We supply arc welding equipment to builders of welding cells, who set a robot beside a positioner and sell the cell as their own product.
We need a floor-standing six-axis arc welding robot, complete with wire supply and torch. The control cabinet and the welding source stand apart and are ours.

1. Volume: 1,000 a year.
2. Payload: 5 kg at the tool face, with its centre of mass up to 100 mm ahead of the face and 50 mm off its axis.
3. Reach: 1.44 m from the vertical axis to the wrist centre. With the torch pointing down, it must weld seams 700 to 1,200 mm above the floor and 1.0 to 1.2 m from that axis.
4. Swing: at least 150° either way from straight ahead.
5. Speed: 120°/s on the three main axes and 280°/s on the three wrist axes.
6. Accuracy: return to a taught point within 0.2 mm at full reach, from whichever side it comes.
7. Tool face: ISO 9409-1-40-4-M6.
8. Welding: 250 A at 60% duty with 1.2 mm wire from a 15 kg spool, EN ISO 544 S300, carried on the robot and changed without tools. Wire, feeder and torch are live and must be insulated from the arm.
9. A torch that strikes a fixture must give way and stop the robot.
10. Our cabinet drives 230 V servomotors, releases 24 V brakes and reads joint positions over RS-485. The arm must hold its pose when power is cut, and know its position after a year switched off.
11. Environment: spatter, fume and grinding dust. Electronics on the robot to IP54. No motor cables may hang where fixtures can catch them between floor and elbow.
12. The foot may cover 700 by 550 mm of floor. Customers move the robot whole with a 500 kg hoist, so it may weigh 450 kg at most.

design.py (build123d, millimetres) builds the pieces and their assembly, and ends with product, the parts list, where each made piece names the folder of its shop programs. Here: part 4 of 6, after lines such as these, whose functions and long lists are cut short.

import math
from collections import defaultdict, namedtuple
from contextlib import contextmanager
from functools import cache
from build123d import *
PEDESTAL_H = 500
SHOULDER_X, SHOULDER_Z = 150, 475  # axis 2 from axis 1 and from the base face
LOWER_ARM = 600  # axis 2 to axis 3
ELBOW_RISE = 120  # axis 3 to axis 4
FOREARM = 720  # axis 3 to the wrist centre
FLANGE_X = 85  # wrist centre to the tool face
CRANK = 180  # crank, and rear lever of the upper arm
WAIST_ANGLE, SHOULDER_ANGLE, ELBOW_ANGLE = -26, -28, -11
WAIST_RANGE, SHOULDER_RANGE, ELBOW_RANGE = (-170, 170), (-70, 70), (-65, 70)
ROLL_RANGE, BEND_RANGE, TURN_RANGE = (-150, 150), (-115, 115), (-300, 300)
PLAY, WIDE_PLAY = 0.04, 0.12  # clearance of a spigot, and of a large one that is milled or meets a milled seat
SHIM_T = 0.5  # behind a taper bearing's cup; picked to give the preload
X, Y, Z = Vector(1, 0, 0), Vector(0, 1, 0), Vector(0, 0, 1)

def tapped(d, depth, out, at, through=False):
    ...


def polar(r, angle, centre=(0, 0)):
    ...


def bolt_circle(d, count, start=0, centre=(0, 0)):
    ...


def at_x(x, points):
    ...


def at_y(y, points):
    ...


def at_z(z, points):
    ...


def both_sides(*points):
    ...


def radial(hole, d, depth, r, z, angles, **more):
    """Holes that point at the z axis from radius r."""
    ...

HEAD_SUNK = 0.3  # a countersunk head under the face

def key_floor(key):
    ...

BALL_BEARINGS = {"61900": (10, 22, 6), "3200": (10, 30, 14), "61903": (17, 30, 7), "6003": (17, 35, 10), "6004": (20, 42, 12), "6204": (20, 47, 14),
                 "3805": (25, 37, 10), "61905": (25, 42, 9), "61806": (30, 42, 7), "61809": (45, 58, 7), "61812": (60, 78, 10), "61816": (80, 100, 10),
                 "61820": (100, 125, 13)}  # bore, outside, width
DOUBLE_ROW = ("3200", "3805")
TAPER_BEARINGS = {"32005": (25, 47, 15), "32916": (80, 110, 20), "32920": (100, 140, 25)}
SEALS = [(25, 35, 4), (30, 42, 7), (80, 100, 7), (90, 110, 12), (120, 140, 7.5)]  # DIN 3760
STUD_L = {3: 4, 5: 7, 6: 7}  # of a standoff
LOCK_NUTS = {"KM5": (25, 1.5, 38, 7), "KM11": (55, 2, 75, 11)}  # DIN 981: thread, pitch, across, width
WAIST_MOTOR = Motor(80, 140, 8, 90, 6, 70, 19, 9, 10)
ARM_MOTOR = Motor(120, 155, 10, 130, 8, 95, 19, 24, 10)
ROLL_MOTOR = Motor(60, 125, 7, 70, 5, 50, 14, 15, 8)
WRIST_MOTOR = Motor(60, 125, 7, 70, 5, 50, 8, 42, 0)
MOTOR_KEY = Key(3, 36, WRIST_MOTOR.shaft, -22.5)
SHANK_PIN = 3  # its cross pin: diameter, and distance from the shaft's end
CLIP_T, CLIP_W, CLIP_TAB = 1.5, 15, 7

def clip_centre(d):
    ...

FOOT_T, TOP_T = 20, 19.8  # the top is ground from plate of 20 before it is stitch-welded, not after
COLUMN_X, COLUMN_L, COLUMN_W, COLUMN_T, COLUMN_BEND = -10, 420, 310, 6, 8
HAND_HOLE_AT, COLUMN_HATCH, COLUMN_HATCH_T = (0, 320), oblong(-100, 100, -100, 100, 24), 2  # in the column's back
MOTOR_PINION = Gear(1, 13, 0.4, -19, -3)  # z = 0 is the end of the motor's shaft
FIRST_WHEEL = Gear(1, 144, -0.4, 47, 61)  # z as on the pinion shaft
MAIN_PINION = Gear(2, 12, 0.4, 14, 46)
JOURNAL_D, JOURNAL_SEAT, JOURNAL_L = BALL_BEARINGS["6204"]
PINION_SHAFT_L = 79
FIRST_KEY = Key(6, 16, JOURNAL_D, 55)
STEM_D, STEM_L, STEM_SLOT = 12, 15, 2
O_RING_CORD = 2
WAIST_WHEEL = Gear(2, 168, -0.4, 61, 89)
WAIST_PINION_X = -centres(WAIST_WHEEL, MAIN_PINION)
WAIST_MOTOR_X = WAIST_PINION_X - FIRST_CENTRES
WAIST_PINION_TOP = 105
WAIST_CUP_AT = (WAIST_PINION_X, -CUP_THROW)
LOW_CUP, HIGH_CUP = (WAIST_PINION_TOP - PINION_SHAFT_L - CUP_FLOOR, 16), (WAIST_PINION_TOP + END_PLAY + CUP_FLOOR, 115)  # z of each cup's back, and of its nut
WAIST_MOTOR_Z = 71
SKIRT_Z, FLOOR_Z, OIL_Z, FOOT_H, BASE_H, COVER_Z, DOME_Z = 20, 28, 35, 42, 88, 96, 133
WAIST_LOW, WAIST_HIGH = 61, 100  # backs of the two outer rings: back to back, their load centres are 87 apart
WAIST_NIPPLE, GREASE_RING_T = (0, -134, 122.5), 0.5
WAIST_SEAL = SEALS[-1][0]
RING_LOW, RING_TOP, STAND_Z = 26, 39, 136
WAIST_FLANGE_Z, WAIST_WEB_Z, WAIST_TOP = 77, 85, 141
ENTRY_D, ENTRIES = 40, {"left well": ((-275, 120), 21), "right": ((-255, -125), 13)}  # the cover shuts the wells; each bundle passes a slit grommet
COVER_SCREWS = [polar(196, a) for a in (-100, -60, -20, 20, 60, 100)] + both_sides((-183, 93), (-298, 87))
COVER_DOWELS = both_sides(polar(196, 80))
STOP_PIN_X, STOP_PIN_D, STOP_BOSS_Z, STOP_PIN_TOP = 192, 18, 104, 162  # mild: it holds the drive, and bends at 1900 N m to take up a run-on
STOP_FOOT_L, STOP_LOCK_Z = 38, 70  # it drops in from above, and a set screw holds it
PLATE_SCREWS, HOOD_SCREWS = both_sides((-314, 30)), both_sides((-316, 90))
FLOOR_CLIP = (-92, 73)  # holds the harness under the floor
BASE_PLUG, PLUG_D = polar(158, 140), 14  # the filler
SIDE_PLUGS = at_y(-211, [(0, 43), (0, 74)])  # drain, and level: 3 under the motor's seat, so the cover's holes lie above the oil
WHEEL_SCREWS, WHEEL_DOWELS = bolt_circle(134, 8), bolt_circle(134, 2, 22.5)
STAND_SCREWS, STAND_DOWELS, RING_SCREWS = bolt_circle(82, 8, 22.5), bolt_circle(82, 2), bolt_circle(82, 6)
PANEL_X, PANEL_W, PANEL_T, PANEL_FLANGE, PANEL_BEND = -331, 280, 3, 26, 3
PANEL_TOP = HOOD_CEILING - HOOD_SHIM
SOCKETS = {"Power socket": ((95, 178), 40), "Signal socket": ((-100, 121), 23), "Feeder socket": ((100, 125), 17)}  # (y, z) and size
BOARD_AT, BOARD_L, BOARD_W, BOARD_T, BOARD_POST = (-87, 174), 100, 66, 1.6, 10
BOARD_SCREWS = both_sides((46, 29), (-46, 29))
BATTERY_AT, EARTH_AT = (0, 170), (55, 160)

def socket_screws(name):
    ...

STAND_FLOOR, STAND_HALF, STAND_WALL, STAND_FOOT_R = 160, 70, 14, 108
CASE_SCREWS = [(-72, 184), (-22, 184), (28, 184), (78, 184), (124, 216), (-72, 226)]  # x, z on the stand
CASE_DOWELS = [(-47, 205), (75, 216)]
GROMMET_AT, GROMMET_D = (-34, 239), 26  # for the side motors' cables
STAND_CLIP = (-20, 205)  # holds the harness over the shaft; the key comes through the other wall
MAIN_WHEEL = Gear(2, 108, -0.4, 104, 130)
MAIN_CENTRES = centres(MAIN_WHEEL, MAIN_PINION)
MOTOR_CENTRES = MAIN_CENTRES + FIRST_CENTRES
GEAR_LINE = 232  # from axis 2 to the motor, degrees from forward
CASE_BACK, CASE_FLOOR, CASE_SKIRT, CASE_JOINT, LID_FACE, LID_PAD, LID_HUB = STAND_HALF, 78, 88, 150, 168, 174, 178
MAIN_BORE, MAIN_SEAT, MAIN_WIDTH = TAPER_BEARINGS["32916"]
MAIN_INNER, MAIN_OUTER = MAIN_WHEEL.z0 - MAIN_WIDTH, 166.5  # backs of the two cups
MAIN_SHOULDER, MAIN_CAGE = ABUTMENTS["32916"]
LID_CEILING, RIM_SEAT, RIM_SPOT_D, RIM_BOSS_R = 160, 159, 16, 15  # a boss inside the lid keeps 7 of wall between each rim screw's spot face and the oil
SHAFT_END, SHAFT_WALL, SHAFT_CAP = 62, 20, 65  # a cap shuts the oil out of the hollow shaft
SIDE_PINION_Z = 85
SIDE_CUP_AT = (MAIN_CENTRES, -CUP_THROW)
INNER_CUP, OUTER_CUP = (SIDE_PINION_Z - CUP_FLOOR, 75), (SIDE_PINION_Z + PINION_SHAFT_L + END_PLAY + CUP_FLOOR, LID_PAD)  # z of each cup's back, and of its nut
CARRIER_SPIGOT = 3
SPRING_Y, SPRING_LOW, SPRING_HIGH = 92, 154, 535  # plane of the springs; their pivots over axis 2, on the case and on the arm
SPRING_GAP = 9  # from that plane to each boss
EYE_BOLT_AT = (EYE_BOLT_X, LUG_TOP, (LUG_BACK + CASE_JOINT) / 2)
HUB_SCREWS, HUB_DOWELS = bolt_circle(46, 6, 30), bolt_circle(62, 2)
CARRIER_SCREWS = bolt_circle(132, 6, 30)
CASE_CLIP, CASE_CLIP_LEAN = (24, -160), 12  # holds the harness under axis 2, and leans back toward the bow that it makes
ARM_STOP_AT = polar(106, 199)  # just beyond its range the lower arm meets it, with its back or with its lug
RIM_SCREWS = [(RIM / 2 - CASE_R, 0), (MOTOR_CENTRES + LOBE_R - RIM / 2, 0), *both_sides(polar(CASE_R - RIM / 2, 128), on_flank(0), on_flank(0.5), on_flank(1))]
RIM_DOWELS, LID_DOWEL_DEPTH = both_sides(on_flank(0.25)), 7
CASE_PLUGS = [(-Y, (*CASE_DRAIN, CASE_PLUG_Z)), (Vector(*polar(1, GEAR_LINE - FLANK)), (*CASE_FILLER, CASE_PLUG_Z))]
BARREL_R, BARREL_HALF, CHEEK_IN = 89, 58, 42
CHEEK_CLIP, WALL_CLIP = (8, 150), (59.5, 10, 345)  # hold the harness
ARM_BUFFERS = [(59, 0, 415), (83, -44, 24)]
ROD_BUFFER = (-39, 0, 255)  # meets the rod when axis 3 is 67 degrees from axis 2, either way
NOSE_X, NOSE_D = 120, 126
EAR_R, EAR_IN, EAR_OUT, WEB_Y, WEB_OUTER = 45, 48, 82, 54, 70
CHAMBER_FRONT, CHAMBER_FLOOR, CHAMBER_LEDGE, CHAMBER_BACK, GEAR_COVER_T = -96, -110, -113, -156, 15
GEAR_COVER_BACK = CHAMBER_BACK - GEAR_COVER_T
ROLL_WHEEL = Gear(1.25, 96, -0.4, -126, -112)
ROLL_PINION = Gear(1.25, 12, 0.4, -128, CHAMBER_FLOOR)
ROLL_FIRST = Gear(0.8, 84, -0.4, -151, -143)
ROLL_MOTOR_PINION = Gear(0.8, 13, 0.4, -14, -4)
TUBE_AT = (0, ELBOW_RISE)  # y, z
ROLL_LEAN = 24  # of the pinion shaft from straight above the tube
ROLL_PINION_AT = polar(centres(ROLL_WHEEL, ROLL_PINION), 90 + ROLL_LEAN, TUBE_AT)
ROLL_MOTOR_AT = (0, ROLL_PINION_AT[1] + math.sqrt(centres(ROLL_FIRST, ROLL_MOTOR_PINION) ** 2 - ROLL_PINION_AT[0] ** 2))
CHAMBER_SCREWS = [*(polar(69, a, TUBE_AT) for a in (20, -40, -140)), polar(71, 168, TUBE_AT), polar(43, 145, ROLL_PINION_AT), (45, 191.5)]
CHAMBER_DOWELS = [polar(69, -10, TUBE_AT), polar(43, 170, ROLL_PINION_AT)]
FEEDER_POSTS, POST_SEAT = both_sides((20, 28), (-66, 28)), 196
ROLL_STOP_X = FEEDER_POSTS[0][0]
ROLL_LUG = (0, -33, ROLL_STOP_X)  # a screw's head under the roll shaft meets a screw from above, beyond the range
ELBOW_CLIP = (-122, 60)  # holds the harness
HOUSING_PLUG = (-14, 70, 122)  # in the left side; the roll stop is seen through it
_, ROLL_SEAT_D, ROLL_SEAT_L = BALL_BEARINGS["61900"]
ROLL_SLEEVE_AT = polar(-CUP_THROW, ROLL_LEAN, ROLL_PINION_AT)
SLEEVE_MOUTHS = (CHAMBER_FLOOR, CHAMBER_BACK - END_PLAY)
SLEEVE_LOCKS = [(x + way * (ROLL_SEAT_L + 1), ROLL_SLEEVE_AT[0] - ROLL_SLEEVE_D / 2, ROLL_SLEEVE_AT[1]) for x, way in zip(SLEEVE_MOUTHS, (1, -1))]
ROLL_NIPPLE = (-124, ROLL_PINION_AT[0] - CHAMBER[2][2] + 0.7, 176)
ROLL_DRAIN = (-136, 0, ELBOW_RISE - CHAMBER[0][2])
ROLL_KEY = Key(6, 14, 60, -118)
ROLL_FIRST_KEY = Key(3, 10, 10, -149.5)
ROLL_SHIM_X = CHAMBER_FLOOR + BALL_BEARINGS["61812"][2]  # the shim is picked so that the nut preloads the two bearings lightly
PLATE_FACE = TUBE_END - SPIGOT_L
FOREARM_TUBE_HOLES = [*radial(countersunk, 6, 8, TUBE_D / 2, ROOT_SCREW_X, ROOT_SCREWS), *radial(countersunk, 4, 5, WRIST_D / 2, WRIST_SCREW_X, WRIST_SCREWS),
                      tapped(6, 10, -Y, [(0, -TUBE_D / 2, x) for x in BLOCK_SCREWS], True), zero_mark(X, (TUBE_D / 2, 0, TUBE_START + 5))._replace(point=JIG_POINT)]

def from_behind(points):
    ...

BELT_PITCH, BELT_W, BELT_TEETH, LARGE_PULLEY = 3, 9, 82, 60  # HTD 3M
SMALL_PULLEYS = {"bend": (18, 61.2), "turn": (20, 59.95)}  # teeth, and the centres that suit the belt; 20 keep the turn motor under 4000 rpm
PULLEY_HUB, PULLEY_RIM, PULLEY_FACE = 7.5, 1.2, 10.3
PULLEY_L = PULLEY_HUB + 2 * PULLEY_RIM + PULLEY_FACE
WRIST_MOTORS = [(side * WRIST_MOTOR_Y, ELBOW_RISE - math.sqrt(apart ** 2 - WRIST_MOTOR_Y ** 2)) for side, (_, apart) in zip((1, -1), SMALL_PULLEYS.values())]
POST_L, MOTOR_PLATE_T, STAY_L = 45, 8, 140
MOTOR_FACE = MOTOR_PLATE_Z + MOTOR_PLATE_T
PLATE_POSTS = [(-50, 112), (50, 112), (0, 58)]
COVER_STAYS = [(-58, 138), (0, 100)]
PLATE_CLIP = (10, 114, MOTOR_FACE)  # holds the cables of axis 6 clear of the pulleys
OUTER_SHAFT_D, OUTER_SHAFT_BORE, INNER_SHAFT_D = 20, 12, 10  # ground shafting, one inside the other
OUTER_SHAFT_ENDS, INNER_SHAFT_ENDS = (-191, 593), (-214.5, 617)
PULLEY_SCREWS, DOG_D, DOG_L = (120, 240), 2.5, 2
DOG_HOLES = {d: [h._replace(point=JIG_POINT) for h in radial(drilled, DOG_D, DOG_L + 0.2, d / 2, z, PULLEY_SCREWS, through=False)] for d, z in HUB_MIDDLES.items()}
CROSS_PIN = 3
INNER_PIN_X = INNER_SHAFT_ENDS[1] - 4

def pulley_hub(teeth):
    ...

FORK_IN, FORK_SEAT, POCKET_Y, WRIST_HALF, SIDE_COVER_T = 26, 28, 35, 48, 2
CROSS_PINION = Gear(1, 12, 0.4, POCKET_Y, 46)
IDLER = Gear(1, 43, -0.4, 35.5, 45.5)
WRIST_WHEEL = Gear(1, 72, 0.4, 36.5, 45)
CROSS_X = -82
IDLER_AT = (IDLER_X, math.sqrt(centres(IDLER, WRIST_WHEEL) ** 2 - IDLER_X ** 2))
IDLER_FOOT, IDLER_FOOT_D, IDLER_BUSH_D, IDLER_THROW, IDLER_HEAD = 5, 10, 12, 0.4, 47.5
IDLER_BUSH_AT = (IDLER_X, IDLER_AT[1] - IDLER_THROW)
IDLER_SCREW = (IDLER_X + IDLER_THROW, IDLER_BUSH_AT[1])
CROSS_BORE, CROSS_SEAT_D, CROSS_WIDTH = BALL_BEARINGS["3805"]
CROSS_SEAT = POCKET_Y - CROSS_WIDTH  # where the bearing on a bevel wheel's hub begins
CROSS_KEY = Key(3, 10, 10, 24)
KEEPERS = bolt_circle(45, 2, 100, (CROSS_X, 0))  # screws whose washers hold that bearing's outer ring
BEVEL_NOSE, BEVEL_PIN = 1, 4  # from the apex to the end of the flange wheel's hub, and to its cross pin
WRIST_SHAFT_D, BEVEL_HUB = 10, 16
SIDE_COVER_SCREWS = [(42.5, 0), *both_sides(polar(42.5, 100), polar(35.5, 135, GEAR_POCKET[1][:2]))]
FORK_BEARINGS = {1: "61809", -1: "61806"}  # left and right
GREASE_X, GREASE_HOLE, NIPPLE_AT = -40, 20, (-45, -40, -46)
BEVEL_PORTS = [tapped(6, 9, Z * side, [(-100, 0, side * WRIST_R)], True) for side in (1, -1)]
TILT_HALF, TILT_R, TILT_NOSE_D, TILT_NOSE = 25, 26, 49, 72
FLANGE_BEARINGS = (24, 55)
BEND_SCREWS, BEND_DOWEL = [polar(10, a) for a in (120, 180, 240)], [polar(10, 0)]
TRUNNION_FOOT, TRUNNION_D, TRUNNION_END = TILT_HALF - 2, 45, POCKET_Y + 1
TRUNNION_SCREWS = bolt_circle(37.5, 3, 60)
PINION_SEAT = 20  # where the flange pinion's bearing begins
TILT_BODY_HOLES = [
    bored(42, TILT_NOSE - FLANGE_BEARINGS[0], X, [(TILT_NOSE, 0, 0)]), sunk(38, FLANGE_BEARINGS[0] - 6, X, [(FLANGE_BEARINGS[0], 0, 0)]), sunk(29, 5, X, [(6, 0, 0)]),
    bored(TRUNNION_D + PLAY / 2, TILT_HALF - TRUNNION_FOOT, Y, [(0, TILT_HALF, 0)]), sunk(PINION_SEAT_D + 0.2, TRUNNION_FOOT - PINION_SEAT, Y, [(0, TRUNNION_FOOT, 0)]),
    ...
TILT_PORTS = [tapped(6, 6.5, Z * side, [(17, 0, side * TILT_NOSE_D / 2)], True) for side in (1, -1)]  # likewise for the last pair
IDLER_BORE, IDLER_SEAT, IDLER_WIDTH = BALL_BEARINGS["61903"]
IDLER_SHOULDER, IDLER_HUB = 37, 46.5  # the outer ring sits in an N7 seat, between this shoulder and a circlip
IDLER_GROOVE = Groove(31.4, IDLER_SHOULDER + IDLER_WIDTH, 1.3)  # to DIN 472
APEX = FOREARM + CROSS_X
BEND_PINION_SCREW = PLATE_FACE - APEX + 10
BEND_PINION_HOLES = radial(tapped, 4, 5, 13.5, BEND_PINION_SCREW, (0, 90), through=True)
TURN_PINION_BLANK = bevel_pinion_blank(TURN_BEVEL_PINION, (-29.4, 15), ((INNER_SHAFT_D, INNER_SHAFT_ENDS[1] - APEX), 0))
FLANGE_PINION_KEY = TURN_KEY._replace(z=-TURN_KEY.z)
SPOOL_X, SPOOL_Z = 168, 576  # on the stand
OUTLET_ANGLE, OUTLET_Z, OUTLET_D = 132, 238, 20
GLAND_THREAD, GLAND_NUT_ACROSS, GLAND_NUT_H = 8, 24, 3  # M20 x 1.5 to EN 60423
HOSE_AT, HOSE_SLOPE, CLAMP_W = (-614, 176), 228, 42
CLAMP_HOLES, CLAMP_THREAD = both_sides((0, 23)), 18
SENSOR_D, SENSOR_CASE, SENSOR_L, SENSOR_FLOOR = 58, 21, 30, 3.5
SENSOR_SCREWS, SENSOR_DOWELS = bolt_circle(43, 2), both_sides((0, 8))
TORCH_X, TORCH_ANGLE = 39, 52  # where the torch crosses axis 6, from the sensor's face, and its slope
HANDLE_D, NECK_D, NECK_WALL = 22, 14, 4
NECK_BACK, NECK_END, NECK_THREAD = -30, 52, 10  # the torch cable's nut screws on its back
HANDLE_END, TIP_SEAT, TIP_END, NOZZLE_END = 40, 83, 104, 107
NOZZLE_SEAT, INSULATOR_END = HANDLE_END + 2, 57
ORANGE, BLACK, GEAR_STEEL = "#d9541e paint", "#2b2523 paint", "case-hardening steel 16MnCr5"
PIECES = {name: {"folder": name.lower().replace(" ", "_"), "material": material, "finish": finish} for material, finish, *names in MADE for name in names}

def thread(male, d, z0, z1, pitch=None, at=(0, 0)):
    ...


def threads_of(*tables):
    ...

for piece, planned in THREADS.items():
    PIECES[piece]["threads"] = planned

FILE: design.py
def bought(name, sold_as, finish=None, material=None, grams=None, **more):
    PIECES[name] = {"bought": sold_as, **{k: v for k, v in (("finish", finish), ("material", material), ("grams", grams)) if v}, **more}
    return name


def ring_grams(bore, outside, width, density):
    return round(math.pi / 4 * (outside ** 2 - bore ** 2) * width * density / 1000, 1)


def cap_screw(d, length):
    return bought(f"Cap screw M{d}x{length}", f"ISO4762 M{d}x{length}", "blackened steel")


def button_screw(d, length):
    return bought(f"Button screw M{d}x{length}", f"ISO7380 M{d}x{length}")


def flat_screw(d, length):
    return bought(f"Flat screw M{d}x{length}", f"ISO10642 M{d}x{length}")


def set_screw(d, length):
    return bought(f"Set screw M{d}x{length}", f"ISO4026 M{d}x{length}")


def dowel(d, length):
    return bought(f"Dowel {d}x{length}", f"ISO2338 {d}x{length}")


def spring_pin(d, length):
    return bought(f"Spring pin {d}x{length}", f"coiled spring pin ISO8748 {d} x {length}, heavy duty", "blackened steel", "spring steel", round(d ** 2 * length / 220, 1))


def grommet(hole, bore, panel):
    return bought(f"Grommet {hole}x{bore}x{panel}", f"rubber grommet for a {hole} mm hole, {hole} x {bore}, {panel} mm panel", "black rubber", "rubber NBR", ring_grams(bore, hole, panel + 8, 1.2))


def washer(d):
    return bought(f"Washer M{d}", f"ISO7089 M{d}")


def ring(kind, bore, outside, length, finish="steel", material="steel"):
    density = {"bronze": 8.8, "phenolic laminate": 1.4}.get(material, 7.8)
    return bought(f"{kind} {bore}x{outside}x{length}", f"{kind.lower()} {bore} x {outside} x {length}", finish, material, ring_grams(bore, outside, length, density))


def seal(shaft):
    size = next(s for s in SEALS if s[0] == shaft)
    return bought("Seal {}x{}x{}".format(*size), "rotary shaft seal {} x {} x {}, type A, nbr".format(*size), "black rubber", "rubber", ring_grams(*size, 2.2))


def o_ring(bore):
    return bought(f"O ring {bore}x{O_RING_CORD}", f"ORING {bore}x{O_RING_CORD}")


def end_cap(d, width):
    return bought(f"End cap {d}x{width}", f"sealing end cap {d} x {width}, nbr on steel", ORANGE, "rubber NBR", ring_grams(0, d, 2, 4))


def standoff(d, length):
    return bought(f"Standoff M{d}x{length}", f"hexagon standoff M{d} x {length}, male and female", "zinc steel", "steel", ring_grams(0, 2.1 * d, length, 7.8),
                  threads=[thread(True, d, -STUD_L[d], 0), thread(False, d, length - 2.5 * d, length)])


def lock_nut(size):
    d, pitch, across, width = LOCK_NUTS[size]
    return bought(f"Lock nut {size}", f"slotted lock nut {size}, M{d} x {pitch}", "steel", "steel", ring_grams(d, across, width, 7), threads=[thread(False, d, 0, width, pitch)])


def bearing(size, part):
    kind, sizes = ("ball bearing", BALL_BEARINGS[size]) if size in BALL_BEARINGS else ("taper roller bearing", TAPER_BEARINGS[size])
    kind = "sealed " * (size in BALL_BEARINGS) + "double-row angular contact " * (size in DOUBLE_ROW) + kind
    share = 0.7 if (part == "outer") == (size in BALL_BEARINGS) else 0.3
    return bought(f"Bearing {size} {part}", "{} {}, {} x {} x {}".format(kind, size, *sizes), "ground steel", "bearing steel 100Cr6", ring_grams(*sizes, 5.8 * share))


# The shafts of the three large motors stand in the gear oil; a lip seal in each keeps it from the winding and the brake
MOTORS = {WAIST_MOTOR: ("Waist", "750 W, 2.4 N m, peak 7.2 N m, 4.1 A, oil-tight shaft with FKM lip", 3800),
          ARM_MOTOR: ("Arm", "1100 W, 3.6 N m, peak 10.8 N m, 6 A, oil-tight shaft with FKM lip", 7200),
          ROLL_MOTOR: ("Roll", "200 W, 0.64 N m, peak 1.9 N m, 1.5 A, bored shaft", 1500), WRIST_MOTOR: ("Wrist", "200 W, 0.64 N m, peak 1.9 N m, 1.5 A", 1500)}
for motor_name, rating, motor_grams in MOTORS.values():
    servo = f"AC servomotor 230 V {rating}, 3000 rpm, 4000 at most, with resolver and 24 V brake"
    bought(f"{motor_name} motor", servo, ORANGE if motor_name in ("Arm", "Roll") else "#3a3532 paint", "aluminium", 0.75 * motor_grams)
    bought(f"{motor_name} rotor", servo, "steel", "steel", 0.25 * motor_grams)
for socket_name, (_, socket_size) in SOCKETS.items():
    bought(socket_name, {40: "circular flange socket, 37 pins, 400 V 13 A", 23: "circular flange socket M23, 4 pins", 17: "circular flange socket M17, 8 pins, 60 V 8 A"}[socket_size],
           "nickel", "zinc", 4 * socket_size)
bought("Base bolt", "ISO4017 M16x65", "blackened steel")
bought("Dog point screw", "set screw with dog point DIN915 M4 x 6", "blackened steel", "steel", 0.4, threads=[thread(True, 4, -4, 0)])
bought("Circlip", "circlip DIN471 10 x 1", "blackened steel", "spring steel", 0.4, flexible=True)
bought("Idler circlip", "internal circlip DIN472 30 x 1.2", "blackened steel", "spring steel", 2, flexible=True)
bought("Nut M8", "ISO4032 M8")
bought("Stiff nut M5", "ISO7040 M5")
bought("Stiff nut M10", "ISO7040 M10")
bought("Stiff nut M12", "ISO7040 M12")
bought("Thin nut M12", "ISO4035 M12")
bought("Battery", "lithium battery pack 3.6 V 2.6 Ah, primary, with fuse, in a holder", "black plastic", "ABS", 40)
bought("Eye bolt", "eye bolt DIN580 M12, 340 kg", ORANGE, "steel", 180, threads=[thread(True, 12, -20.5, 0)])
bought("Oil plug", "taper screw plug DIN906 M14x1.5, steel, hexagon socket 7", "blackened steel", "steel", 9.4, threads=[thread(True, PLUG_D, -10, 0)])
for buffer_h in (15, 20):
    bought(f"Buffer {buffer_h}", f"rubber buffer 25 x {buffer_h} with stud M6", "black rubber", "rubber NR", buffer_h, threads=[thread(True, 6, -8, 0)])
bought("Grease nipple", "grease nipple DIN71412 A M6", "zinc steel", "steel", 3, threads=[thread(True, 6, -5.5, 0)])
bought("Grease ring", "sheet steel sealing ring, Nilos type JV, for a 140 mm cup", "zinc steel", "steel", 40)
bought("Hood gasket", "self-adhesive sponge rubber strip 5 x 3, closed-cell EPDM, by the metre", "black rubber", "foam", 3)
bought("Edge guard", "rubber edge channel for 20 mm plate, by the metre", "black rubber", "rubber EPDM", 65)
bought("Grease plug", "push-in plug 20", "black plastic", "LDPE", 2)
bought("Shoulder screw", "shoulder screw ISO7379 12 x 18, M10", "blackened steel", "steel", 40, threads=[thread(True, 10, -16, 0)])
for belt_axis in SMALL_PULLEYS:  # one size, drawn as it lies round each pair of pulleys
    bought(f"{belt_axis.title()} belt", f"timing belt round-tooth 3 mm, 9 wide, endless, 246 long, 82 teeth, {belt_axis} axis", "black rubber", "rubber", 5, flexible=True)
bought("Wire spool", "welding wire 1.2 mm on a spool S300, 15 kg", "copper", "steel", 15700)
bought("Cover knob", "star knob 40, M10", "#2c2c2a plastic", "PA6", 18, threads=[thread(False, 10, 0, 13)])
bought("Cable nut", "union nut M14 x 1 of a coaxial torch cable, 250 A, insulated", "black rubber", "brass", 30, threads=[thread(False, NECK_D, -NECK_THREAD, 0, 1)])
bought("Contact tip", "MIG contact tip M6 x 28, CuCrZr, for 1.2 mm wire", "copper", "copper", 9, threads=[thread(True, 6, TIP_SEAT - 7, TIP_SEAT)])
bought("Nozzle insulator", "MIG nozzle insulator M24 x 1 on M18 x 1, glass-bonded mica, for 400 C", "grey plastic", "ceramic", 10,
       threads=[thread(False, 18, HANDLE_END, INSULATOR_END, 1), thread(True, 24, NOZZLE_SEAT, INSULATOR_END, 1)])
bought("Hose gland", "wire conduit connector 30, 45 degrees, with thread M20 x 1.5", "black plastic", "PA6", 25, threads=[thread(True, OUTLET_D, -GLAND_THREAD, 0)])
bought("Gland nut", "gland lock nut M20 x 1.5, 24 across, 3 thick, nickel-plated brass", "nickel", "brass", 5, threads=[thread(False, OUTLET_D, 0, GLAND_NUT_H)])
bought("Hose clamp", "pipe clamp DIN3015 30 with tapped plate", "#8e2a1e plastic", "PP", 70, threads=[thread(False, 6, CLAMP_W - CLAMP_THREAD, CLAMP_W, at=p) for p in CLAMP_HOLES])
SENSOR = "torch collision sensor, spring-centred, trips at 8 N m, break contact 24 V, socket M8"
bought("Collision sensor", SENSOR, "aluminium", "aluminium", 170)
bought("Sensor plate", SENSOR, "aluminium", "aluminium", 70, threads=[thread(False, 6, SENSOR_CASE + 1, SENSOR_L, at=p) for p in SENSOR_SCREWS])
FEEDER = "robot wire feeder, four rolls, 48 V 100 W, 1 to 25 m/min, with gas valve, and control leads from the torch socket"
bought("Wire feeder", FEEDER, "#45403c paint", "aluminium", 4200)
bought("Feed roll", FEEDER, "steel", "steel", 80)

# ======================================================================== Where the copies stand, and the order in which they go in
# Screws, standoffs, plain and slotted nuts and the elbow pins go in with threadlocker; the faces between gear cases and their covers,
# and the foot of the connector plate, get flange sealant.
PLACES, BODIES, JOINS, JOINTS, COUPLES, LOOPS, SPRINGS, ORDER = defaultdict(list), defaultdict(list), [], {}, [], [], [], []
BENCHES = [ORDER]
CLIPS, CLIP_SCREWS = {}, []  # where the harness is held, and the steps that shut its clips
WAIST_BUNDLE, ARM_BUNDLE = 24, 19
GROOVES = {}  # from a pulley's keyway to its grooves
OVER = Rot(180, 0, 0)
LEFT, RIGHT = 1, -1
OUTWARD = {side: Rot(-90 * side, 0, 0) for side in (LEFT, RIGHT)}
AXIAL = Plane.YZ.location

BASE = Location((0, 0, PEDESTAL_H), -90)
STAND = BASE * Rot(0, 0, WAIST_ANGLE)
SHOULDER = STAND * Pos(SHOULDER_X, 0, SHOULDER_Z)
ARM = SHOULDER * Rot(0, SHOULDER_ANGLE, 0)
LEVER = SHOULDER * Rot(0, ELBOW_ANGLE, 0)
ROD = LEVER * Pos(-CRANK, 0, 0) * Rot(0, SHOULDER_ANGLE - ELBOW_ANGLE, 0)
UPPER = ARM * Pos(0, 0, LOWER_ARM) * Rot(0, ELBOW_ANGLE - SHOULDER_ANGLE, 0)
BEHIND = UPPER * Plane((0, 0, 0), x_dir=-Y, z_dir=-X).location
TUBE = UPPER * Pos(0, 0, ELBOW_RISE) * AXIAL
WRIST = UPPER * Pos(FOREARM, 0, ELBOW_RISE)
TOOL = WRIST * AXIAL * Pos(0, 0, FLANGE_X)
TORCH = WRIST * Pos(FLANGE_X + SENSOR_L + TORCH_X, 0, 0) * Rot(0, 90 + TORCH_ANGLE, 0) * Rot(0, 0, 180)
SPOOL = STAND * Pos(SPOOL_X, 0, SPOOL_Z) * OUTWARD[LEFT]


def point(frame, *p):
    return (frame * Pos(*p or (0, 0, 0))).position


def heading(frame, way=Z):
    return (point(frame, *way) - point(frame)).normalized()


def up(z):
    return Pos(0, 0, z)


def facing(frame, points, out=Z):
    return [frame * Plane(p, z_dir=out).location for p in points]


def place(name, body, at, **joined):
    """One more copy; joined names the kind of join and the other copy."""
    PLACES[name].append(at)
    copy = f"{name}-{len(PLACES[name])}"
    BODIES[body].append(copy)
    JOINS.extend([copy, other, kind] for kind, other in joined.items())
    return copy


def step(copies, way=Z, travel=0):
    BENCHES[-1].append({"put": copies, "from": way, "travel": travel} if BENCHES[-1] else {"put": copies})


def put(name, body, at, way=Z, travel=120, **joined):
    """Places copies at one place or a list of places; each comes in along way, in its own coordinates."""
    batches = defaultdict(list)
    for one in at if isinstance(at, list) else [at]:
        copy = place(name, body, one, **joined)
        batches[tuple(round(v, 6) for v in heading(one, way))].append(copy)
    for direction, copies in batches.items():
        step(copies, direction, travel)
    return copy


def lead(*path):
    """The last step comes in along a path, which leads from its place outward."""
    BENCHES[-1][-1] = {"put": BENCHES[-1][-1]["put"], "path": path}


@contextmanager
def bench(name, *path):
    """A group that is built aside, and then brought in along path, which leads from its place outward."""
    BENCHES.append([])
    yield
    built = BENCHES.pop()
    BENCHES[-1] += [{"group": name, "steps": built}, {"put": ["@" + name], **({"path": path} if path else {})}]


def ball_bearing(size, at, housing, shaft, way=Z, travel=100):
    """housing and shaft: the body and the copy that each ring sits in or on."""
    rings = [place(bearing(size, "outer"), housing[0], at, press=housing[1]), place(bearing(size, "inner"), shaft[0], at, press=shaft[1])]
    step(rings, heading(at, way), travel)


def put_key(key, body, at, shaft):
    name = bought(f"Key {key.width}x{key.length}", f"parallel key DIN6885 A {key.width} x {key.width} x {key.length}", "steel", "steel", round(key.width ** 2 * key.length / 135, 1))
    put(name, body, at * Pos(key_floor(key), 0, key.z), X, 40, press=shaft)


def put_cross_pin(body, frame, z, hub, shaft, way=X, travel=120):
    length = min(16, hub // 2 * 2)
    put(spring_pin(CROSS_PIN, length), body, facing(frame, [Z * z - way * length / 2], way), travel=travel, press=shaft)


def put_clip(name, d, body, frame, at, out, side, post=0, aside=None, reach=120):
    """A clip for the harness, on a standoff if post gives one; aside leads away from it where a straight way is shut.
    It stays open until the harness is laid; its screw then comes straight from reach away, or else from aside."""
    seat = frame * Plane(at, x_dir=side, z_dir=out).location * up(post)
    clip = bought(f"Cable clip {d}", f"rubber-lined cable clip DIN3016, {d} mm", "black rubber", "steel", round(0.6 * d))
    straight = 120 if aside is None else 0
    for piece, z, travel in [*([(standoff(6, post), -post, straight)] if post else []), (clip, 0, straight), (cap_screw(6, 12 if post else 10), 2 * CLIP_T, reach)]:
        put(piece, body, seat * up(z), travel=travel)
        if not travel:
            lead(heading(seat) * 14, point(frame, *aside) - point(frame))
    CLIP_SCREWS.append(BENCHES[-1].pop())
    CLIPS[name] = {"by": f"{clip}-{len(PLACES[clip])}", "at": point(seat, *clip_centre(d)), "along": heading(seat, Y)}


def hinge(name, on, moves, at, axis=Z, span=None, pose=0, **more):
    JOINTS[name] = {"name": name, "type": "hinge", "on": on, "moves": moves, "at": point(at), "axis": heading(at, axis), **more}
    if span:
        JOINTS[name]["range"] = [end - pose for end in span]


Wheel = namedtuple("Wheel", "joint copy at gear")


def meshed(driver, joint, on, copy, at, gear):
    """Gives a gear its hinge and its ratio, and turns it so that its teeth stand in the gaps of the driver."""
    def azimuth(one, other):
        seen = point(one.inverse() * other, 0, 0, -1)
        return math.degrees(math.atan2(seen.Y, seen.X))

    sense = -1 if heading(driver.at).dot(heading(at)) < -0.5 else 1
    ratio, pitch = sense * driver.gear.teeth / gear.teeth, 360 / gear.teeth
    at = at * Rot(0, 0, (azimuth(at, driver.at) + azimuth(driver.at, at) * ratio) % pitch - pitch / 2)
    hinge(joint, on, joint, at)
    COUPLES.append({"follows": joint, "drive": driver.joint, "ratio": -ratio * round(JOINTS[driver.joint]["axis"].dot(heading(driver.at))), "between": [copy, driver.copy]})
    return Wheel(joint, copy, at, gear)


def fit_motor(motor, body, at, pinion, screw_length, screws=4):
    """A motor with its pinion pinned in; at is its flange."""
    name = MOTORS[motor][0]
    with bench(pinion.joint, heading(at) * 120):
        case, rotor = place(f"{name} motor", body, at), place(f"{name} rotor", pinion.joint, pinion.at * up(motor.reach))
        step([case, rotor])
        put(pinion.copy.rpartition("-")[0], pinion.joint, pinion.at, -Z, 40, press=rotor)  # chilled, so that no force goes through the motor
        put_cross_pin(pinion.joint, pinion.at, SHANK_PIN, motor.shaft, pinion.copy, travel=80)
        put(o_ring(motor.spigot + O_RING_CORD), body, at * up(-0.4 * O_RING_CORD), -Z, 60)
    put(cap_screw(motor.screw, screw_length), body, facing(at, at_z(motor.flange, bolt_circle(motor.circle, 4, 45)[:screws])))


def fit_cup(body, frame, centre, throw, levels):
    """An eccentric cup with its O-ring and nut; throw: the way that its bore lies."""
    back, nut = levels
    at = frame * Plane((*centre, back), x_dir=throw, z_dir=Z * (back - nut)).location
    put(o_ring(STEM_D), body, at * up(-0.4 * O_RING_CORD))
    cup = put("Eccentric cup", body, at)
    put("Thin nut M12", body, at * OVER * up(abs(back - nut)), travel=40)
    return cup


def fit_pinion_shaft(pinion, number, body, cup):
    """The pinion shaft with its wheel and the bearing beside that."""
    shaft = put("Pinion shaft", pinion.joint, pinion.at)
    put_key(FIRST_KEY, pinion.joint, pinion.at, shaft)
    put("First wheel", pinion.joint, pinion.at, press=shaft)
    ball_bearing("6204", pinion.at * up(PINION_SHAFT_L - JOURNAL_L), (body, cup), pinion[:2])
    return pinion._replace(copy=f"First wheel-{number}", gear=FIRST_WHEEL)


def build_base():
    put("Base", "base", BASE)
    put_clip("floor clip", WAIST_BUNDLE, "base", BASE, (*FLOOR_CLIP, FLOOR_Z), -Z, Y)
    to_hand_hole = [Z * (FOOT_T + HAND_HOLE_AT[1] - PEDESTAL_H - FLOOR_Z), heading(BASE, X) * -COLUMN_L]
    CLIP_SCREWS[-1] = {"put": CLIP_SCREWS[-1]["put"], "path": to_hand_hole}
    put("Oil plug", "base", facing(BASE, SIDE_PLUGS, -Y), travel=40)
    hinge("waist", "base", "stand", BASE * up(WAIST_FLANGE_Z), Z, WAIST_RANGE, WAIST_ANGLE)
    put(bearing("32920", "outer"), "base", BASE * up(WAIST_LOW) * OVER, press="Base-1")
    pinion = meshed(Wheel("waist", "Waist wheel-1", STAND, WAIST_WHEEL), "waist pinion", "base", "Pinion shaft-1",
                    BASE * Pos(WAIST_PINION_X, 0, WAIST_PINION_TOP) * OVER, MAIN_PINION)
    cup = fit_cup("base", BASE, WAIST_CUP_AT, Y, LOW_CUP)
    with bench("waist pinion", Z * 120):
        first = fit_pinion_shaft(pinion, 1, "base", cup)
    with bench("waist shaft", Z * 120):
        shaft = put("Waist shaft", "stand", STAND)
        put("Waist wheel", "stand", STAND)
        put(cap_screw(8, 16), "stand", facing(STAND, at_z(WAIST_WEB_Z, WHEEL_SCREWS)))
        # The spigot has centred the wheel; a reamer is run through wheel and flange before the dowels go in.
        put(dowel(8, 16), "stand", facing(STAND, at_z(WAIST_FLANGE_Z - 9, WHEEL_DOWELS)), press=shaft)
    ball_bearing("6204", pinion.at, ("base", "Eccentric cup-2"), pinion[:2], -Z)
    put(dowel(8, 16), "base", facing(BASE, at_z(BASE_H - 10, COVER_DOWELS)), press="Base-1")
    with bench("base cover", Z * 120):
        cover = put("Base cover", "base", BASE)
        fit_cup("base", BASE, WAIST_CUP_AT, Y, HIGH_CUP)
        put("Grease ring", "base", BASE * up(WAIST_HIGH))
        put(bearing("32920", "outer"), "base", BASE * up(WAIST_HIGH), press=cover)
        put("Grease nipple", "base", facing(BASE, [WAIST_NIPPLE], -Y), travel=30)
        for name, (at, bundle) in ENTRIES.items():
            entry = bought(f"Cable entry {bundle}", f"slit sealing grommet IP54 for a {ENTRY_D} mm hole, for a bundle of {bundle} mm", "black rubber", "rubber NBR",
                           ring_grams(bundle, ENTRY_D, 14, 1.2))
            CLIPS[name] = {"by": put(entry, "base", BASE * Pos(*at, COVER_Z), travel=30), "at": point(BASE, *at, (BASE_H + COVER_Z) / 2), "along": -Z}
    put(cap_screw(8, 25), "base", facing(BASE, at_z(COVER_Z, COVER_SCREWS)))
    put(bearing("32920", "inner"), "stand", STAND * up(WAIST_HIGH), press=shaft)
    put("Seal ring", "stand", STAND, press=shaft)
    put(seal(WAIST_SEAL), "base", BASE * up(DOME_Z) * OVER, -Z, press=cover)
    put("Stop pin", "base", BASE * Pos(STOP_PIN_X, 0, 0))
    put(set_screw(6, 10), "base", facing(BASE, [(STOP_PIN_X + (STOP_PIN_D - PLAY) / 2 + 10, 0, STOP_LOCK_Z)], X), travel=60)
    put("Oil plug", "base", BASE * Pos(*BASE_PLUG, 109))
    motor = BASE * Pos(WAIST_MOTOR_X, 0, WAIST_MOTOR_Z) * Rot(0, 0, 90)  # its sockets look away from the measurement board
    fit_motor(WAIST_MOTOR, "base", motor, meshed(first, "waist rotor", "base", "Motor pinion-1", motor * up(-WAIST_MOTOR.reach), MOTOR_PINION), 16)
    with bench("connector plate", -X * 100):
        plate = put("Connector plate", "base", BASE)
        seats = facing(BASE, at_z(PANEL_TOP - PANEL_T, HOOD_SCREWS), -Z) + facing(BASE, at_x(PANEL_X, [EARTH_AT]), -X)  # the earth's is left bare of paint
        put(bought("Clinch nut", "CLINCH M5"), "base", seats, travel=30, press=plate)
        for name, (centre, _) in SOCKETS.items():
            put(name, "base", BASE * Plane((PANEL_X, *centre), x_dir=Y, z_dir=-X).location, -Z, 60)
            put(cap_screw(3, 6), "base", facing(BASE, at_x(PANEL_X + PANEL_T + 3, socket_screws(name)), X))
        inside = BASE * Pos(PANEL_X + PANEL_T, 0, 0) * AXIAL
        put(standoff(3, BOARD_POST), "base", facing(inside * Pos(*BOARD_AT), at_z(0, BOARD_SCREWS)))
        put("Measurement board", "base", inside * Pos(*BOARD_AT, BOARD_POST))
        put(cap_screw(3, 6), "base", facing(inside * Pos(*BOARD_AT), at_z(BOARD_POST + BOARD_T, BOARD_SCREWS)))
        put(button_screw(5, 8), "base", inside * Pos(*EARTH_AT))
        put("Battery", "base", inside * Pos(*BATTERY_AT))
        put(cap_screw(3, 6), "base", facing(inside * Pos(*BATTERY_AT), at_z(3, both_sides((0, 34)))))
    put(cap_screw(6, 10), "base", facing(BASE, at_z(COVER_Z + PANEL_T, PLATE_SCREWS)), travel=150)


def build_stand():
    put(dowel(8, 16), "stand", facing(STAND, at_z(WAIST_TOP - 9, STAND_DOWELS)), press="Waist shaft-1")
    put("Stand", "stand", STAND)
    put(cap_screw(10, 35), "stand", facing(STAND, at_z(STAND_FLOOR, STAND_SCREWS)), travel=170)
    put(bearing("32920", "inner"), "stand", STAND * up(WAIST_LOW) * OVER, press="Waist shaft-1")
    put(ring("Shim ring", 90, 99, SHIM_T), "stand", STAND * up(RING_TOP), -Z)  # with flange sealant
    put("Preload ring", "stand", STAND, -Z)
    put(cap_screw(6, 25), "stand", facing(STAND, at_z(RING_LOW, RING_SCREWS), -Z))
    put(seal(WAIST_SEAL), "base", BASE * up(FLOOR_Z), -Z, press="Base-1")
    put_clip("waist clip", WAIST_BUNDLE, "stand", STAND, at_y(STAND_WALL - STAND_HALF, [STAND_CLIP])[0], Y, X, 45, Z * 150, reach=350)
    put(dowel(8, 16), "stand", facing(STAND, at_y(9 - STAND_HALF, CASE_DOWELS), -Y), press="Stand-1")

def build_gearbox(side, joint, link, frame, number):
    case = SHOULDER * OUTWARD[side]
    lid, output = case * Rot(0, 0, -side * GEAR_LINE), frame * OUTWARD[side]
    wheel = Wheel(joint, f"Main wheel-{number}", output, MAIN_WHEEL)
    pinion = meshed(wheel, f"{joint} pinion", "stand", f"Pinion shaft-{number + 1}", lid * Pos(MAIN_CENTRES, 0, SIDE_PINION_Z), MAIN_PINION)
    hand = lambda p: Vector(Vector(p).X, -side * Vector(p).Y, Vector(p).Z)
    with bench(f"{joint} gearbox", heading(case) * 200):
        housing = put("Left gear case" if side == LEFT else "Right gear case", "stand", case)
        put(seal(MAIN_BORE), "stand", case * up(CASE_BACK + CARRIER_SPIGOT), press=housing)
        put(bearing("32916", "outer"), "stand", case * up(MAIN_INNER), press=housing)
        cup = fit_cup("stand", lid, SIDE_CUP_AT, Y, INNER_CUP)
        with bench(f"{joint} gears", heading(case) * 120):  # both shafts get their bearings on the press, and are lowered in mesh
            with bench(f"{joint} wheel"):
                put("Main wheel", link, output)
                put(bearing("32916", "inner"), link, output * up(MAIN_INNER), -Z, press=wheel.copy)
            with bench(pinion.joint, heading(lid, X) * 120):
                first = fit_pinion_shaft(pinion, number + 1, "stand", f"Eccentric cup-{2 * number + 2}")
                ball_bearing("6204", pinion.at, ("stand", cup), pinion[:2], -Z)
        put(bearing("32916", "inner"), link, output * up(MAIN_OUTER) * OVER, -Z, press=wheel.copy)
        put(dowel(6, 14), "stand", facing(lid, at_z(CASE_JOINT - 9, RIM_DOWELS)), press=housing)
        with bench(f"{joint} lid", heading(case) * 80):
            cover = put("Case lid", "stand", lid)
            fit_cup("stand", lid, SIDE_CUP_AT, Y, OUTER_CUP)
            put(ring("Shim ring", MAIN_SHOULDER, MAIN_SEAT, SHIM_T), "stand", lid * up(MAIN_OUTER), -Z)
            put(bearing("32916", "outer"), "stand", lid * up(MAIN_OUTER) * OVER, press=cover)
        put(cap_screw(6, 20), "stand", facing(lid, at_z(RIM_SEAT, RIM_SCREWS)))
        put("Oil plug", "stand", [case * Plane(hand(at), z_dir=hand(out)).location for out, at in CASE_PLUGS], travel=40)
        put("Eye bolt", "stand", case * Plane(hand(EYE_BOLT_AT), x_dir=X, z_dir=hand(Y)).location)
        build_spring(side, "left spring" if side == LEFT else "right spring")
        if side == LEFT:
            put("Bearing carrier", "stand", case, -Z)
            put(cap_screw(6, 16), "stand", facing(case, at_z(66.5, CARRIER_SCREWS), -Z))
            ball_bearing("61820", case * up(45), ("lower arm", "Lower arm-1"), ("stand", "Bearing carrier-1"), -Z)
        else:
            pin = put("Arm stop", "stand", facing(case, at_z(CASE_BACK, [ARM_STOP_AT]), -Z), glue=housing)  # with retaining compound
            sleeve = bought("Buffer sleeve", "rubber hollow spring 30 x 25, bore 19", "black rubber", "rubber NR", 12)
            put(sleeve, "stand", facing(case, at_z(CASE_BACK - 5, [ARM_STOP_AT]), -Z), press=pin)
            put_clip("shoulder clip", ARM_BUNDLE, "stand", case, (*CASE_CLIP, CASE_BACK), -Z, Vector(*polar(-1, CASE_CLIP_LEAN)), 45, reach=350)
    put(cap_screw(10, 25), "stand", facing(STAND, at_y(side * (CASE_SKIRT - 5), CASE_SCREWS), Y * side))
    if side == LEFT:  # the lower arm's bearing has centred this gearbox; a reamer is run through case and stand before the dowels go in
        put(dowel(8, 16), "stand", facing(STAND, at_y(STAND_HALF - 9, CASE_DOWELS), Y), press="Stand-1")
    put(grommet(GROMMET_D, GROMMET_D - 4, CASE_SKIRT - STAND_HALF + STAND_WALL), "stand", facing(STAND, at_y(side * CASE_SKIRT, [GROMMET_AT]), Y * side), travel=50)
    motor = lid * Pos(MOTOR_CENTRES, 0, LID_PAD)
    fit_motor(ARM_MOTOR, "stand", motor, meshed(first, f"{joint} rotor", "stand", f"Motor pinion-{number + 1}", motor * up(-ARM_MOTOR.reach), MOTOR_PINION), 20)


def join_gearbox(side, link, frame, number):
    output = frame * OUTWARD[side]
    put(cap_screw(10, 35), link, facing(output, at_z(SHAFT_END + SHAFT_WALL, HUB_SCREWS)), travel=150)
    put(end_cap(SHAFT_CAP, 10), link, output * up(MAIN_OUTER - 11), press=f"Main wheel-{number}")
    put(end_cap(100, 7), "stand", SHOULDER * OUTWARD[side] * up(LID_HUB - 7), press=f"Case lid-{number}")
    put("Shoulder screw", "lower arm", facing(ARM, [(0, side * (SPRING_Y - SPRING_GAP), SPRING_HIGH)], Y * side))


def build_shoulder():
    hinge("shoulder", "stand", "lower arm", SHOULDER, Y, SHOULDER_RANGE, SHOULDER_ANGLE)
    # The controller also keeps axis 3 within 65 degrees of axis 2, which a range can't say
    hinge("elbow", "stand", "crank", SHOULDER, Y, ELBOW_RANGE, ELBOW_ANGLE)
    build_gearbox(RIGHT, "shoulder", "lower arm", ARM, 1)
    with bench("lower arm", heading(ARM, Y) * 250):
        arm = put("Lower arm", "lower arm", ARM)
        put(dowel(8, 16), "lower arm", facing(ARM, at_y(9 - SHAFT_END, HUB_DOWELS), -Y), press=arm)
        put_clip("cheek clip", ARM_BUNDLE, "lower arm", ARM, at_y(-CHEEK_IN, [CHEEK_CLIP])[0], Y, X, 20, X * -140, reach=0)
        put_clip("wall clip", ARM_BUNDLE, "lower arm", ARM, WALL_CLIP, -X, -Y, 20)
        put("Buffer 20", "lower arm", facing(ARM, ARM_BUFFERS, X))
        put("Buffer 15", "lower arm", facing(ARM, [ROD_BUFFER], -X))
        with bench("crank", heading(ARM, Y) * -28, heading(LEVER, X) * -200):
            crank = put("Crank", "crank", LEVER)
            put(dowel(8, 16), "crank", facing(LEVER, at_y(SHAFT_END - 9, HUB_DOWELS), Y), press=crank)
    build_gearbox(LEFT, "elbow", "crank", LEVER, 2)
    join_gearbox(RIGHT, "lower arm", ARM, 1)
    join_gearbox(LEFT, "crank", LEVER, 2)


def build_roll():
    housing = put("Elbow housing", "upper arm", UPPER)
    put("Oil plug", "upper arm", facing(UPPER, [HOUSING_PLUG], Y) + facing(UPPER, [ROLL_DRAIN], -Z), travel=40)
    put("Grease nipple", "upper arm", facing(UPPER, [ROLL_NIPPLE], -Y), travel=30)
    hinge("roll", "upper arm", "forearm", TUBE, Z, ROLL_RANGE)
    put_clip("elbow clip", ARM_BUNDLE, "upper arm", UPPER, at_y(-WEB_OUTER, [ELBOW_CLIP])[0], -Y, X + Z, 20)
    seats = ("upper arm", housing), ("forearm", "Roll shaft-1")
    ball_bearing("61816", TUBE * up(NOSE_X - 24), *seats)
    put(seal(90), "upper arm", TUBE * up(NOSE_X - 1) * OVER, -Z, press=housing)
    with bench("forearm", heading(TUBE) * 300):
        shaft = put("Roll shaft", "forearm", TUBE)
        put(cap_screw(6, 10), "forearm", facing(TUBE, [ROLL_LUG], -Y))
        put("Forearm tube", "forearm", TUBE, press=shaft)
        put(flat_screw(6, 16), "forearm", [facing(TUBE, h.at, h.out)[0] for h in FOREARM_TUBE_HOLES[:4]])
    put(washer(12), "upper arm", UPPER * Pos(ROLL_STOP_X, 0, POST_SEAT))
    put(cap_screw(12, 45), "upper arm", UPPER * Pos(ROLL_STOP_X, 0, POST_SEAT + 2.5))
    put(ring("Shim ring", 60, 66, SHIM_T), "forearm", TUBE * up(ROLL_SHIM_X), -Z)
    ball_bearing("61812", TUBE * up(CHAMBER_FLOOR), *seats, -Z)
    pinion = meshed(Wheel("roll", "Roll wheel-1", TUBE, ROLL_WHEEL), "roll pinion", "upper arm", "Roll pinion shaft-1", UPPER * AXIAL * Pos(*ROLL_PINION_AT), ROLL_PINION)
    sleeves = UPPER * AXIAL * Location(ROLL_SLEEVE_AT, ROLL_LEAN)
    sleeve = put("Eccentric sleeve", "upper arm", sleeves * up(SLEEVE_MOUTHS[0]) * OVER)
    ball_bearing("61900", pinion.at * up(CHAMBER_FLOOR), ("upper arm", sleeve), pinion[:2], -Z)
    put_key(ROLL_KEY, "forearm", TUBE, shaft)
    lead(heading(TUBE, X) * 8, heading(TUBE) * -100)
    put("Roll wheel", "forearm", TUBE, -Z, press=shaft)
    put(lock_nut("KM11"), "forearm", TUBE * up(-130) * OVER)
    with bench("roll pinion", heading(TUBE) * -120):
        put("Roll pinion shaft", "roll pinion", pinion.at)
        put_key(ROLL_FIRST_KEY, "roll pinion", pinion.at, pinion.copy)
        first = put("Roll first wheel", "roll pinion", pinion.at, -Z, press=pinion.copy)
        ball_bearing("61900", pinion.at * up(CHAMBER_BACK - ROLL_SEAT_L), ("upper arm", "Eccentric sleeve-2"), pinion[:2], -Z)
    put(dowel(5, 14), "upper arm", facing(BEHIND, at_z(-CHAMBER_BACK - 8, from_behind(CHAMBER_DOWELS))), press=housing)
    with bench("gear cover", heading(BEHIND) * 120):
        put("Gear cover", "upper arm", BEHIND)
        put("Eccentric sleeve", "upper arm", sleeves * up(SLEEVE_MOUTHS[1]))
    put(cap_screw(5, 20), "upper arm", facing(BEHIND, at_z(-GEAR_COVER_BACK - 5.5, from_behind(CHAMBER_SCREWS))))
    put(set_screw(4, 10), "upper arm", facing(UPPER, [Vector(tip) - Y * (10 - PLAY / 4) for tip in SLEEVE_LOCKS], -Y), travel=60)  # once the play is set
    put(set_screw(6, 5), "upper arm", facing(BEHIND, at_z(-GEAR_COVER_BACK - HEAD_SUNK, from_behind([ROLL_SLEEVE_AT]))), travel=30)
    motor = BEHIND * Pos(*ROLL_MOTOR_AT, -GEAR_COVER_BACK)
    rotor = meshed(pinion._replace(copy=first, gear=ROLL_FIRST), "roll rotor", "upper arm", "Roll motor pinion-1", motor * up(-ROLL_MOTOR.reach), ROLL_MOTOR_PINION)
    fit_motor(ROLL_MOTOR, "upper arm", motor, rotor, 20, 3)  # three screws: the pinion shaft's bearing lies under the fourth


def wrist_train(axis, side, wheel, number, bevels):
    """From a wheel on axis 5 back to the pinion on a long shaft: the idler, the cross shaft and that pinion."""
    cheek = WRIST * OUTWARD[side]
    idler = meshed(wheel, f"{axis} idler", "forearm", f"Idler-{number}", cheek * Pos(*IDLER_AT), IDLER)
    cross = meshed(idler, f"{axis} cross shaft", "forearm", f"Cross shaft-{number}", cheek * Pos(CROSS_X, 0, 0), CROSS_PINION)
    crown = Wheel(cross.joint, f"{axis.title()} bevel wheel-1", cross.at * OVER, bevels[0])
    return idler, cross, meshed(crown, f"{axis} shaft", "forearm", f"{axis.title()} bevel pinion-1", TUBE * up(APEX), bevels[1])


def turned_like(frame, other):
    """The frame, turned about its z until its x points as the other's does."""
    return Plane(point(frame), x_dir=heading(other, X), z_dir=heading(frame)).location


def put_pulley(teeth, bore, body, at, way, shaft):
    """at: its place with a groove in the belt's teeth; shaft: the frame of the shaft, which it is clocked to."""
    hub, keyed = pulley_hub(teeth), turned_like(at, shaft)
    groove, at = heading(keyed.inverse() * at, X), keyed
    GROOVES[bore] = math.degrees(math.atan2(groove.Y, groove.X))
    holes = radial(tapped, 4, (hub - bore) / 2, hub / 2, PULLEY_HUB / 2, PULLEY_SCREWS)
    name = bought(f"Pulley {teeth}x{bore}", f"timing pulley HTD 3M, {teeth} teeth, 9 mm belt, bored to {bore}, with keyway", "aluminium", "aluminium 6061", round(teeth ** 2 / 40), threads=threads_of(*holes))
    pulley = put(name, body, at, way)
    screw = "Dog point screw" if bore in DOG_HOLES else set_screw(4, 4)
    put(screw, body, [facing(at, [h.out * (bore / 2 + 4) + Z * PULLEY_HUB / 2], h.out)[0] for h in holes], travel=32 if bore in DOG_HOLES else 20)
    return pulley


def build_long_shafts(bend, twist):
    middle = PULLEY_HUB + PULLEY_RIM + PULLEY_FACE / 2
    belts = [BEHIND * Location((*TUBE_AT, z), math.degrees(math.atan2(y - ELBOW_RISE, x)))
             for (x, y), z in zip(WRIST_MOTORS, (1 - GEAR_COVER_BACK + middle, 3.1 - GEAR_COVER_BACK + 2 * PULLEY_L - middle))]
    outer, inner = turned_like(TUBE, belts[0]), twist.at * up(-APEX)
    with bench("outer shaft", heading(TUBE) * 800):
        shaft = put("Outer shaft", "bend shaft", outer)
        needle = ring("Needle bearing", INNER_SHAFT_D, 14, 10, "ground steel", "bearing steel 100Cr6")
        put(needle, "bend shaft", [outer * up(OUTER_SHAFT_ENDS[0] + 10) * OVER, outer * up(OUTER_SHAFT_ENDS[1] - 10)], press=shaft)
        put("Bend bevel pinion", "bend shaft", bend.at, press=shaft)
        put(set_screw(4, 4), "bend shaft", [facing(bend.at, [h.out * (OUTER_SHAFT_D / 2 + 4) + Z * BEND_PINION_SCREW], h.out)[0] for h in BEND_PINION_HOLES])
        put(ring("Shim ring", OUTER_SHAFT_D, 26, SHIM_T), "bend shaft", outer * up(PLATE_FACE), -Z, 800)
        ball_bearing("6004", outer * up(PLATE_FACE - 12), ("forearm", "Bearing plate-1"), ("bend shaft", shaft), -Z, 800)
        put("Bearing plate", "forearm", TUBE, -Z, 800)
    ball_bearing("6004", outer * up(GEAR_COVER_BACK), ("upper arm", "Gear cover-1"), ("bend shaft", shaft), -Z)
    with bench("inner shaft", heading(TUBE) * 850):
        rod = put("Inner shaft", "turn shaft", inner)
        put("Turn bevel pinion", "turn shaft", twist.at)
        put_cross_pin("turn shaft", inner, INNER_PIN_X, TURN_PINION_BLANK.outer[0][0], rod)
        put(ring("Thrust washer", INNER_SHAFT_D, 18, 2, "bronze", "bronze"), "turn shaft", twist.at * up(TURN_PINION_BLANK.outer[0][1] - 2), -Z, 850)
    put(ring("Shim ring", OUTER_SHAFT_D, 26, 1), "bend shaft", outer * up(GEAR_COVER_BACK - 1), -Z)
    large = [put_pulley(LARGE_PULLEY, OUTER_SHAFT_D, "bend shaft", belts[0] * up(-middle), Z, outer)]
    put(ring("Thrust washer", INNER_SHAFT_D, 28, 2, "bronze", "bronze"), "turn shaft", belts[1] * up(middle - PULLEY_L - 2))
    large.append(put_pulley(LARGE_PULLEY, INNER_SHAFT_D, "turn shaft", belts[1] * up(middle) * OVER, -Z, inner))
    put("Motor post", "upper arm", facing(BEHIND, at_z(-GEAR_COVER_BACK, PLATE_POSTS)))
    put("Motor plate", "upper arm", BEHIND)
    put(cap_screw(6, 65), "upper arm", facing(BEHIND, at_z(MOTOR_FACE, PLATE_POSTS)))
    for number, (axis, centre, belt, wheel) in enumerate(zip(("bend", "turn"), WRIST_MOTORS, belts, large), 1):
        at, rotor = BEHIND * Location((*centre, MOTOR_FACE), 90), f"{axis} rotor"
        spindle = turned_like(at, belt)
        teeth, apart = SMALL_PULLEYS[axis]
        with bench(rotor, heading(BEHIND) * 150):
            step([place("Wrist motor", "upper arm", at), place("Wrist rotor", rotor, spindle)])
            put_key(MOTOR_KEY, rotor, spindle, f"Wrist rotor-{number}")
            small = put_pulley(teeth, WRIST_MOTOR.shaft, rotor, belt * Pos(apart, 0, middle) * OVER, Z, spindle)
        for fastener, z in ((washer(4), 0), (cap_screw(4, 16), 0.8)):
            put(fastener, "upper arm", facing(at, at_z(WRIST_MOTOR.flange + z, bolt_circle(WRIST_MOTOR.circle, 4, 45))), travel=150)
        hinge(rotor, "upper arm", rotor, at, -Z)
        COUPLES.append({"follows": rotor, "drive": f"{axis} shaft", "between": [small, wheel], "belt": f"{axis.title()} belt-1"})
    for axis, belt in zip(SMALL_PULLEYS, belts):  # endless: each is hung on its large pulley before the plate goes on, and the motor's pulley is hooked into it
        BENCHES[-1].append({"put": [place(f"{axis.title()} belt", "upper arm", belt)], "in_place": "wound"})
    put(standoff(5, STAY_L), "upper arm", facing(BEHIND, at_z(MOTOR_FACE, COVER_STAYS)), travel=150)
    put_clip("plate clip", 12, "upper arm", BEHIND, PLATE_CLIP, Z, Y)


def build_tilt_body():
    body = put("Tilt body", "tilt", WRIST)
    axis = WRIST * AXIAL
    with bench("tool flange", heading(axis) * 100):
        flange = put("Tool flange", "flange", axis)
        seats = ("tilt", body), ("flange", flange)
        put(seal(30), "tilt", axis * up(TILT_NOSE - 0.5) * OVER, press=body)
        ball_bearing("61905", axis * up(FLANGE_BEARINGS[1]), *seats, -Z)
        put("Flange spacer", "tilt", axis, -Z)
        ball_bearing("61905", axis * up(FLANGE_BEARINGS[0]), *seats, -Z)
        put(ring("Shim ring", 10, 30, 1), "flange", axis * up(FLANGE_BEARINGS[0] - 1), -Z)
        put("Flange bevel wheel", "flange", axis * OVER, press=flange)
        put_cross_pin("flange", axis, BEVEL_PIN, BEVEL_HUB, flange)
    put(flat_screw(4, 8), "tilt", [facing(WRIST, h.at, h.out)[0] for h in TILT_BODY_HOLES[-2:]])
    put(set_screw(6, 5), "tilt", [facing(WRIST, h.at, h.out)[0] for h in TILT_PORTS], travel=30)


def fit_cross_shaft(cross, name, housing, through_throat):
    """Bevel wheel and cross shaft are keyed and pressed together on the bench. The small wheel passes its bearing's seat, and goes in with the bearing."""
    def put_bearing():
        put(ring("Shim ring", CROSS_BORE, 28, SHIM_T), cross.joint, cross.at * up(CROSS_SEAT - SHIM_T), travel=60)
        ball_bearing("3805", cross.at * up(CROSS_SEAT), ("forearm", housing), (cross.joint, f"{name}-1"))

    way_in = (heading(cross.at) * (SHIM_T - CROSS_SEAT), heading(WRIST, X) * -120) if through_throat else (heading(cross.at) * 60,)
    with bench(cross.joint, *way_in):
        put("Cross shaft", cross.joint, cross.at)
        put_key(CROSS_KEY, cross.joint, cross.at, cross.copy)
        put(name, cross.joint, cross.at * OVER, press=cross.copy)
        if not through_throat:
            put_bearing()
    if through_throat:  # a drift through the other cheek backs the wheel
        put_bearing()


def build_wrist(trains, flange_pinion):
    housing = put("Wrist housing", "forearm", WRIST)
    put("Grease nipple", "forearm", facing(WRIST, [NIPPLE_AT], -Z), travel=30)
    put(set_screw(6, 5), "forearm", [facing(WRIST, h.at, h.out)[0] for h in BEVEL_PORTS], travel=30)
    for side, name in ((RIGHT, "Bend bevel wheel"), (LEFT, "Turn bevel wheel")):
        fit_cross_shaft(trains[side][1], name, housing, side == RIGHT)
        for keeper, z in ((bought("Large washer M4", "large washer ISO7093 M4", "zinc steel", "steel", 0.8), 0), (button_screw(4, 10), 1)):
            put(keeper, "forearm", facing(WRIST * OUTWARD[side], at_z(POCKET_Y + z, KEEPERS)), travel=60)
    with bench("tilt body", heading(WRIST, X) * 100):
        build_tilt_body()
    right, left = WRIST * OUTWARD[RIGHT], WRIST * OUTWARD[LEFT]
    ball_bearing(FORK_BEARINGS[RIGHT], right * up(FORK_SEAT), ("forearm", housing), ("tilt", "Bend wheel-1"))
    put(ring("Shim ring", 30, 33, SHIM_T), "tilt", right * up(POCKET_Y))
    put("Bend wheel", "tilt", right)
    put(dowel(5, 14), "tilt", facing(right, at_z(TILT_HALF - 5.5, BEND_DOWEL)), press="Bend wheel-1")
    put(cap_screw(5, 25), "tilt", facing(right, at_z(WRIST_WHEEL.z1 - 5.5, BEND_SCREWS)))
    ball_bearing(FORK_BEARINGS[LEFT], left * up(FORK_SEAT), ("forearm", housing), ("tilt", "Trunnion-1"))
    with bench("trunnion", heading(left) * 60):
        put("Flange bevel pinion", flange_pinion.joint, flange_pinion.at)
        put(ring("Shim ring", WRIST_SHAFT_D, 16, SHIM_T), flange_pinion.joint, left * up(PINION_SEAT - SHIM_T))
        ball_bearing("3200", left * up(PINION_SEAT), ("tilt", "Trunnion-1"), flange_pinion[:2])
        put("Trunnion", "tilt", left)
    put(flat_screw(3, 20), "tilt", facing(left, at_z(TRUNNION_END - HEAD_SUNK, TRUNNION_SCREWS)))
    put_key(FLANGE_PINION_KEY, flange_pinion.joint, flange_pinion.at, flange_pinion.copy)
    lead(heading(flange_pinion.at, X) * 6, heading(left) * 60)
    put("Turn wheel", "turn wheel", flange_pinion.at * OVER)
    put("Circlip", flange_pinion.joint, flange_pinion.at * OVER * up(WRIST_WHEEL.z1))
    for number, side in enumerate((RIGHT, LEFT), 1):
        idler, cheek = trains[side][0], WRIST * OUTWARD[side]
        with bench(idler.joint, heading(cheek) * 40):
            put("Idler", idler.joint, idler.at)
            ball_bearing("61903", idler.at * up(IDLER_SHOULDER), idler[:2], ("forearm", f"Idler sleeve-{number}"))
            put("Idler circlip", idler.joint, idler.at * up(IDLER_GROOVE.z))
            put("Idler sleeve", "forearm", cheek * Pos(*IDLER_AT))
            put("Idler bush", "forearm", cheek * Pos(*IDLER_BUSH_AT))
            put(ring("Spacer sleeve", IDLER_BORE, 20, IDLER_SHOULDER - POCKET_Y), "forearm", idler.at * up(POCKET_Y), -Z)
        put(flat_screw(5, 25), "forearm", cheek * Pos(*IDLER_SCREW, IDLER_HEAD - HEAD_SUNK))
        cover = put("Wrist cover", "forearm", cheek * up(WRIST_HALF))
        put(button_screw(3, 8), "forearm", facing(cheek, at_z(WRIST_HALF + SIDE_COVER_T, SIDE_COVER_SCREWS)))
        put("Grease plug", "forearm", cheek * Pos(GREASE_X, 0, WRIST_HALF), snap=cover)
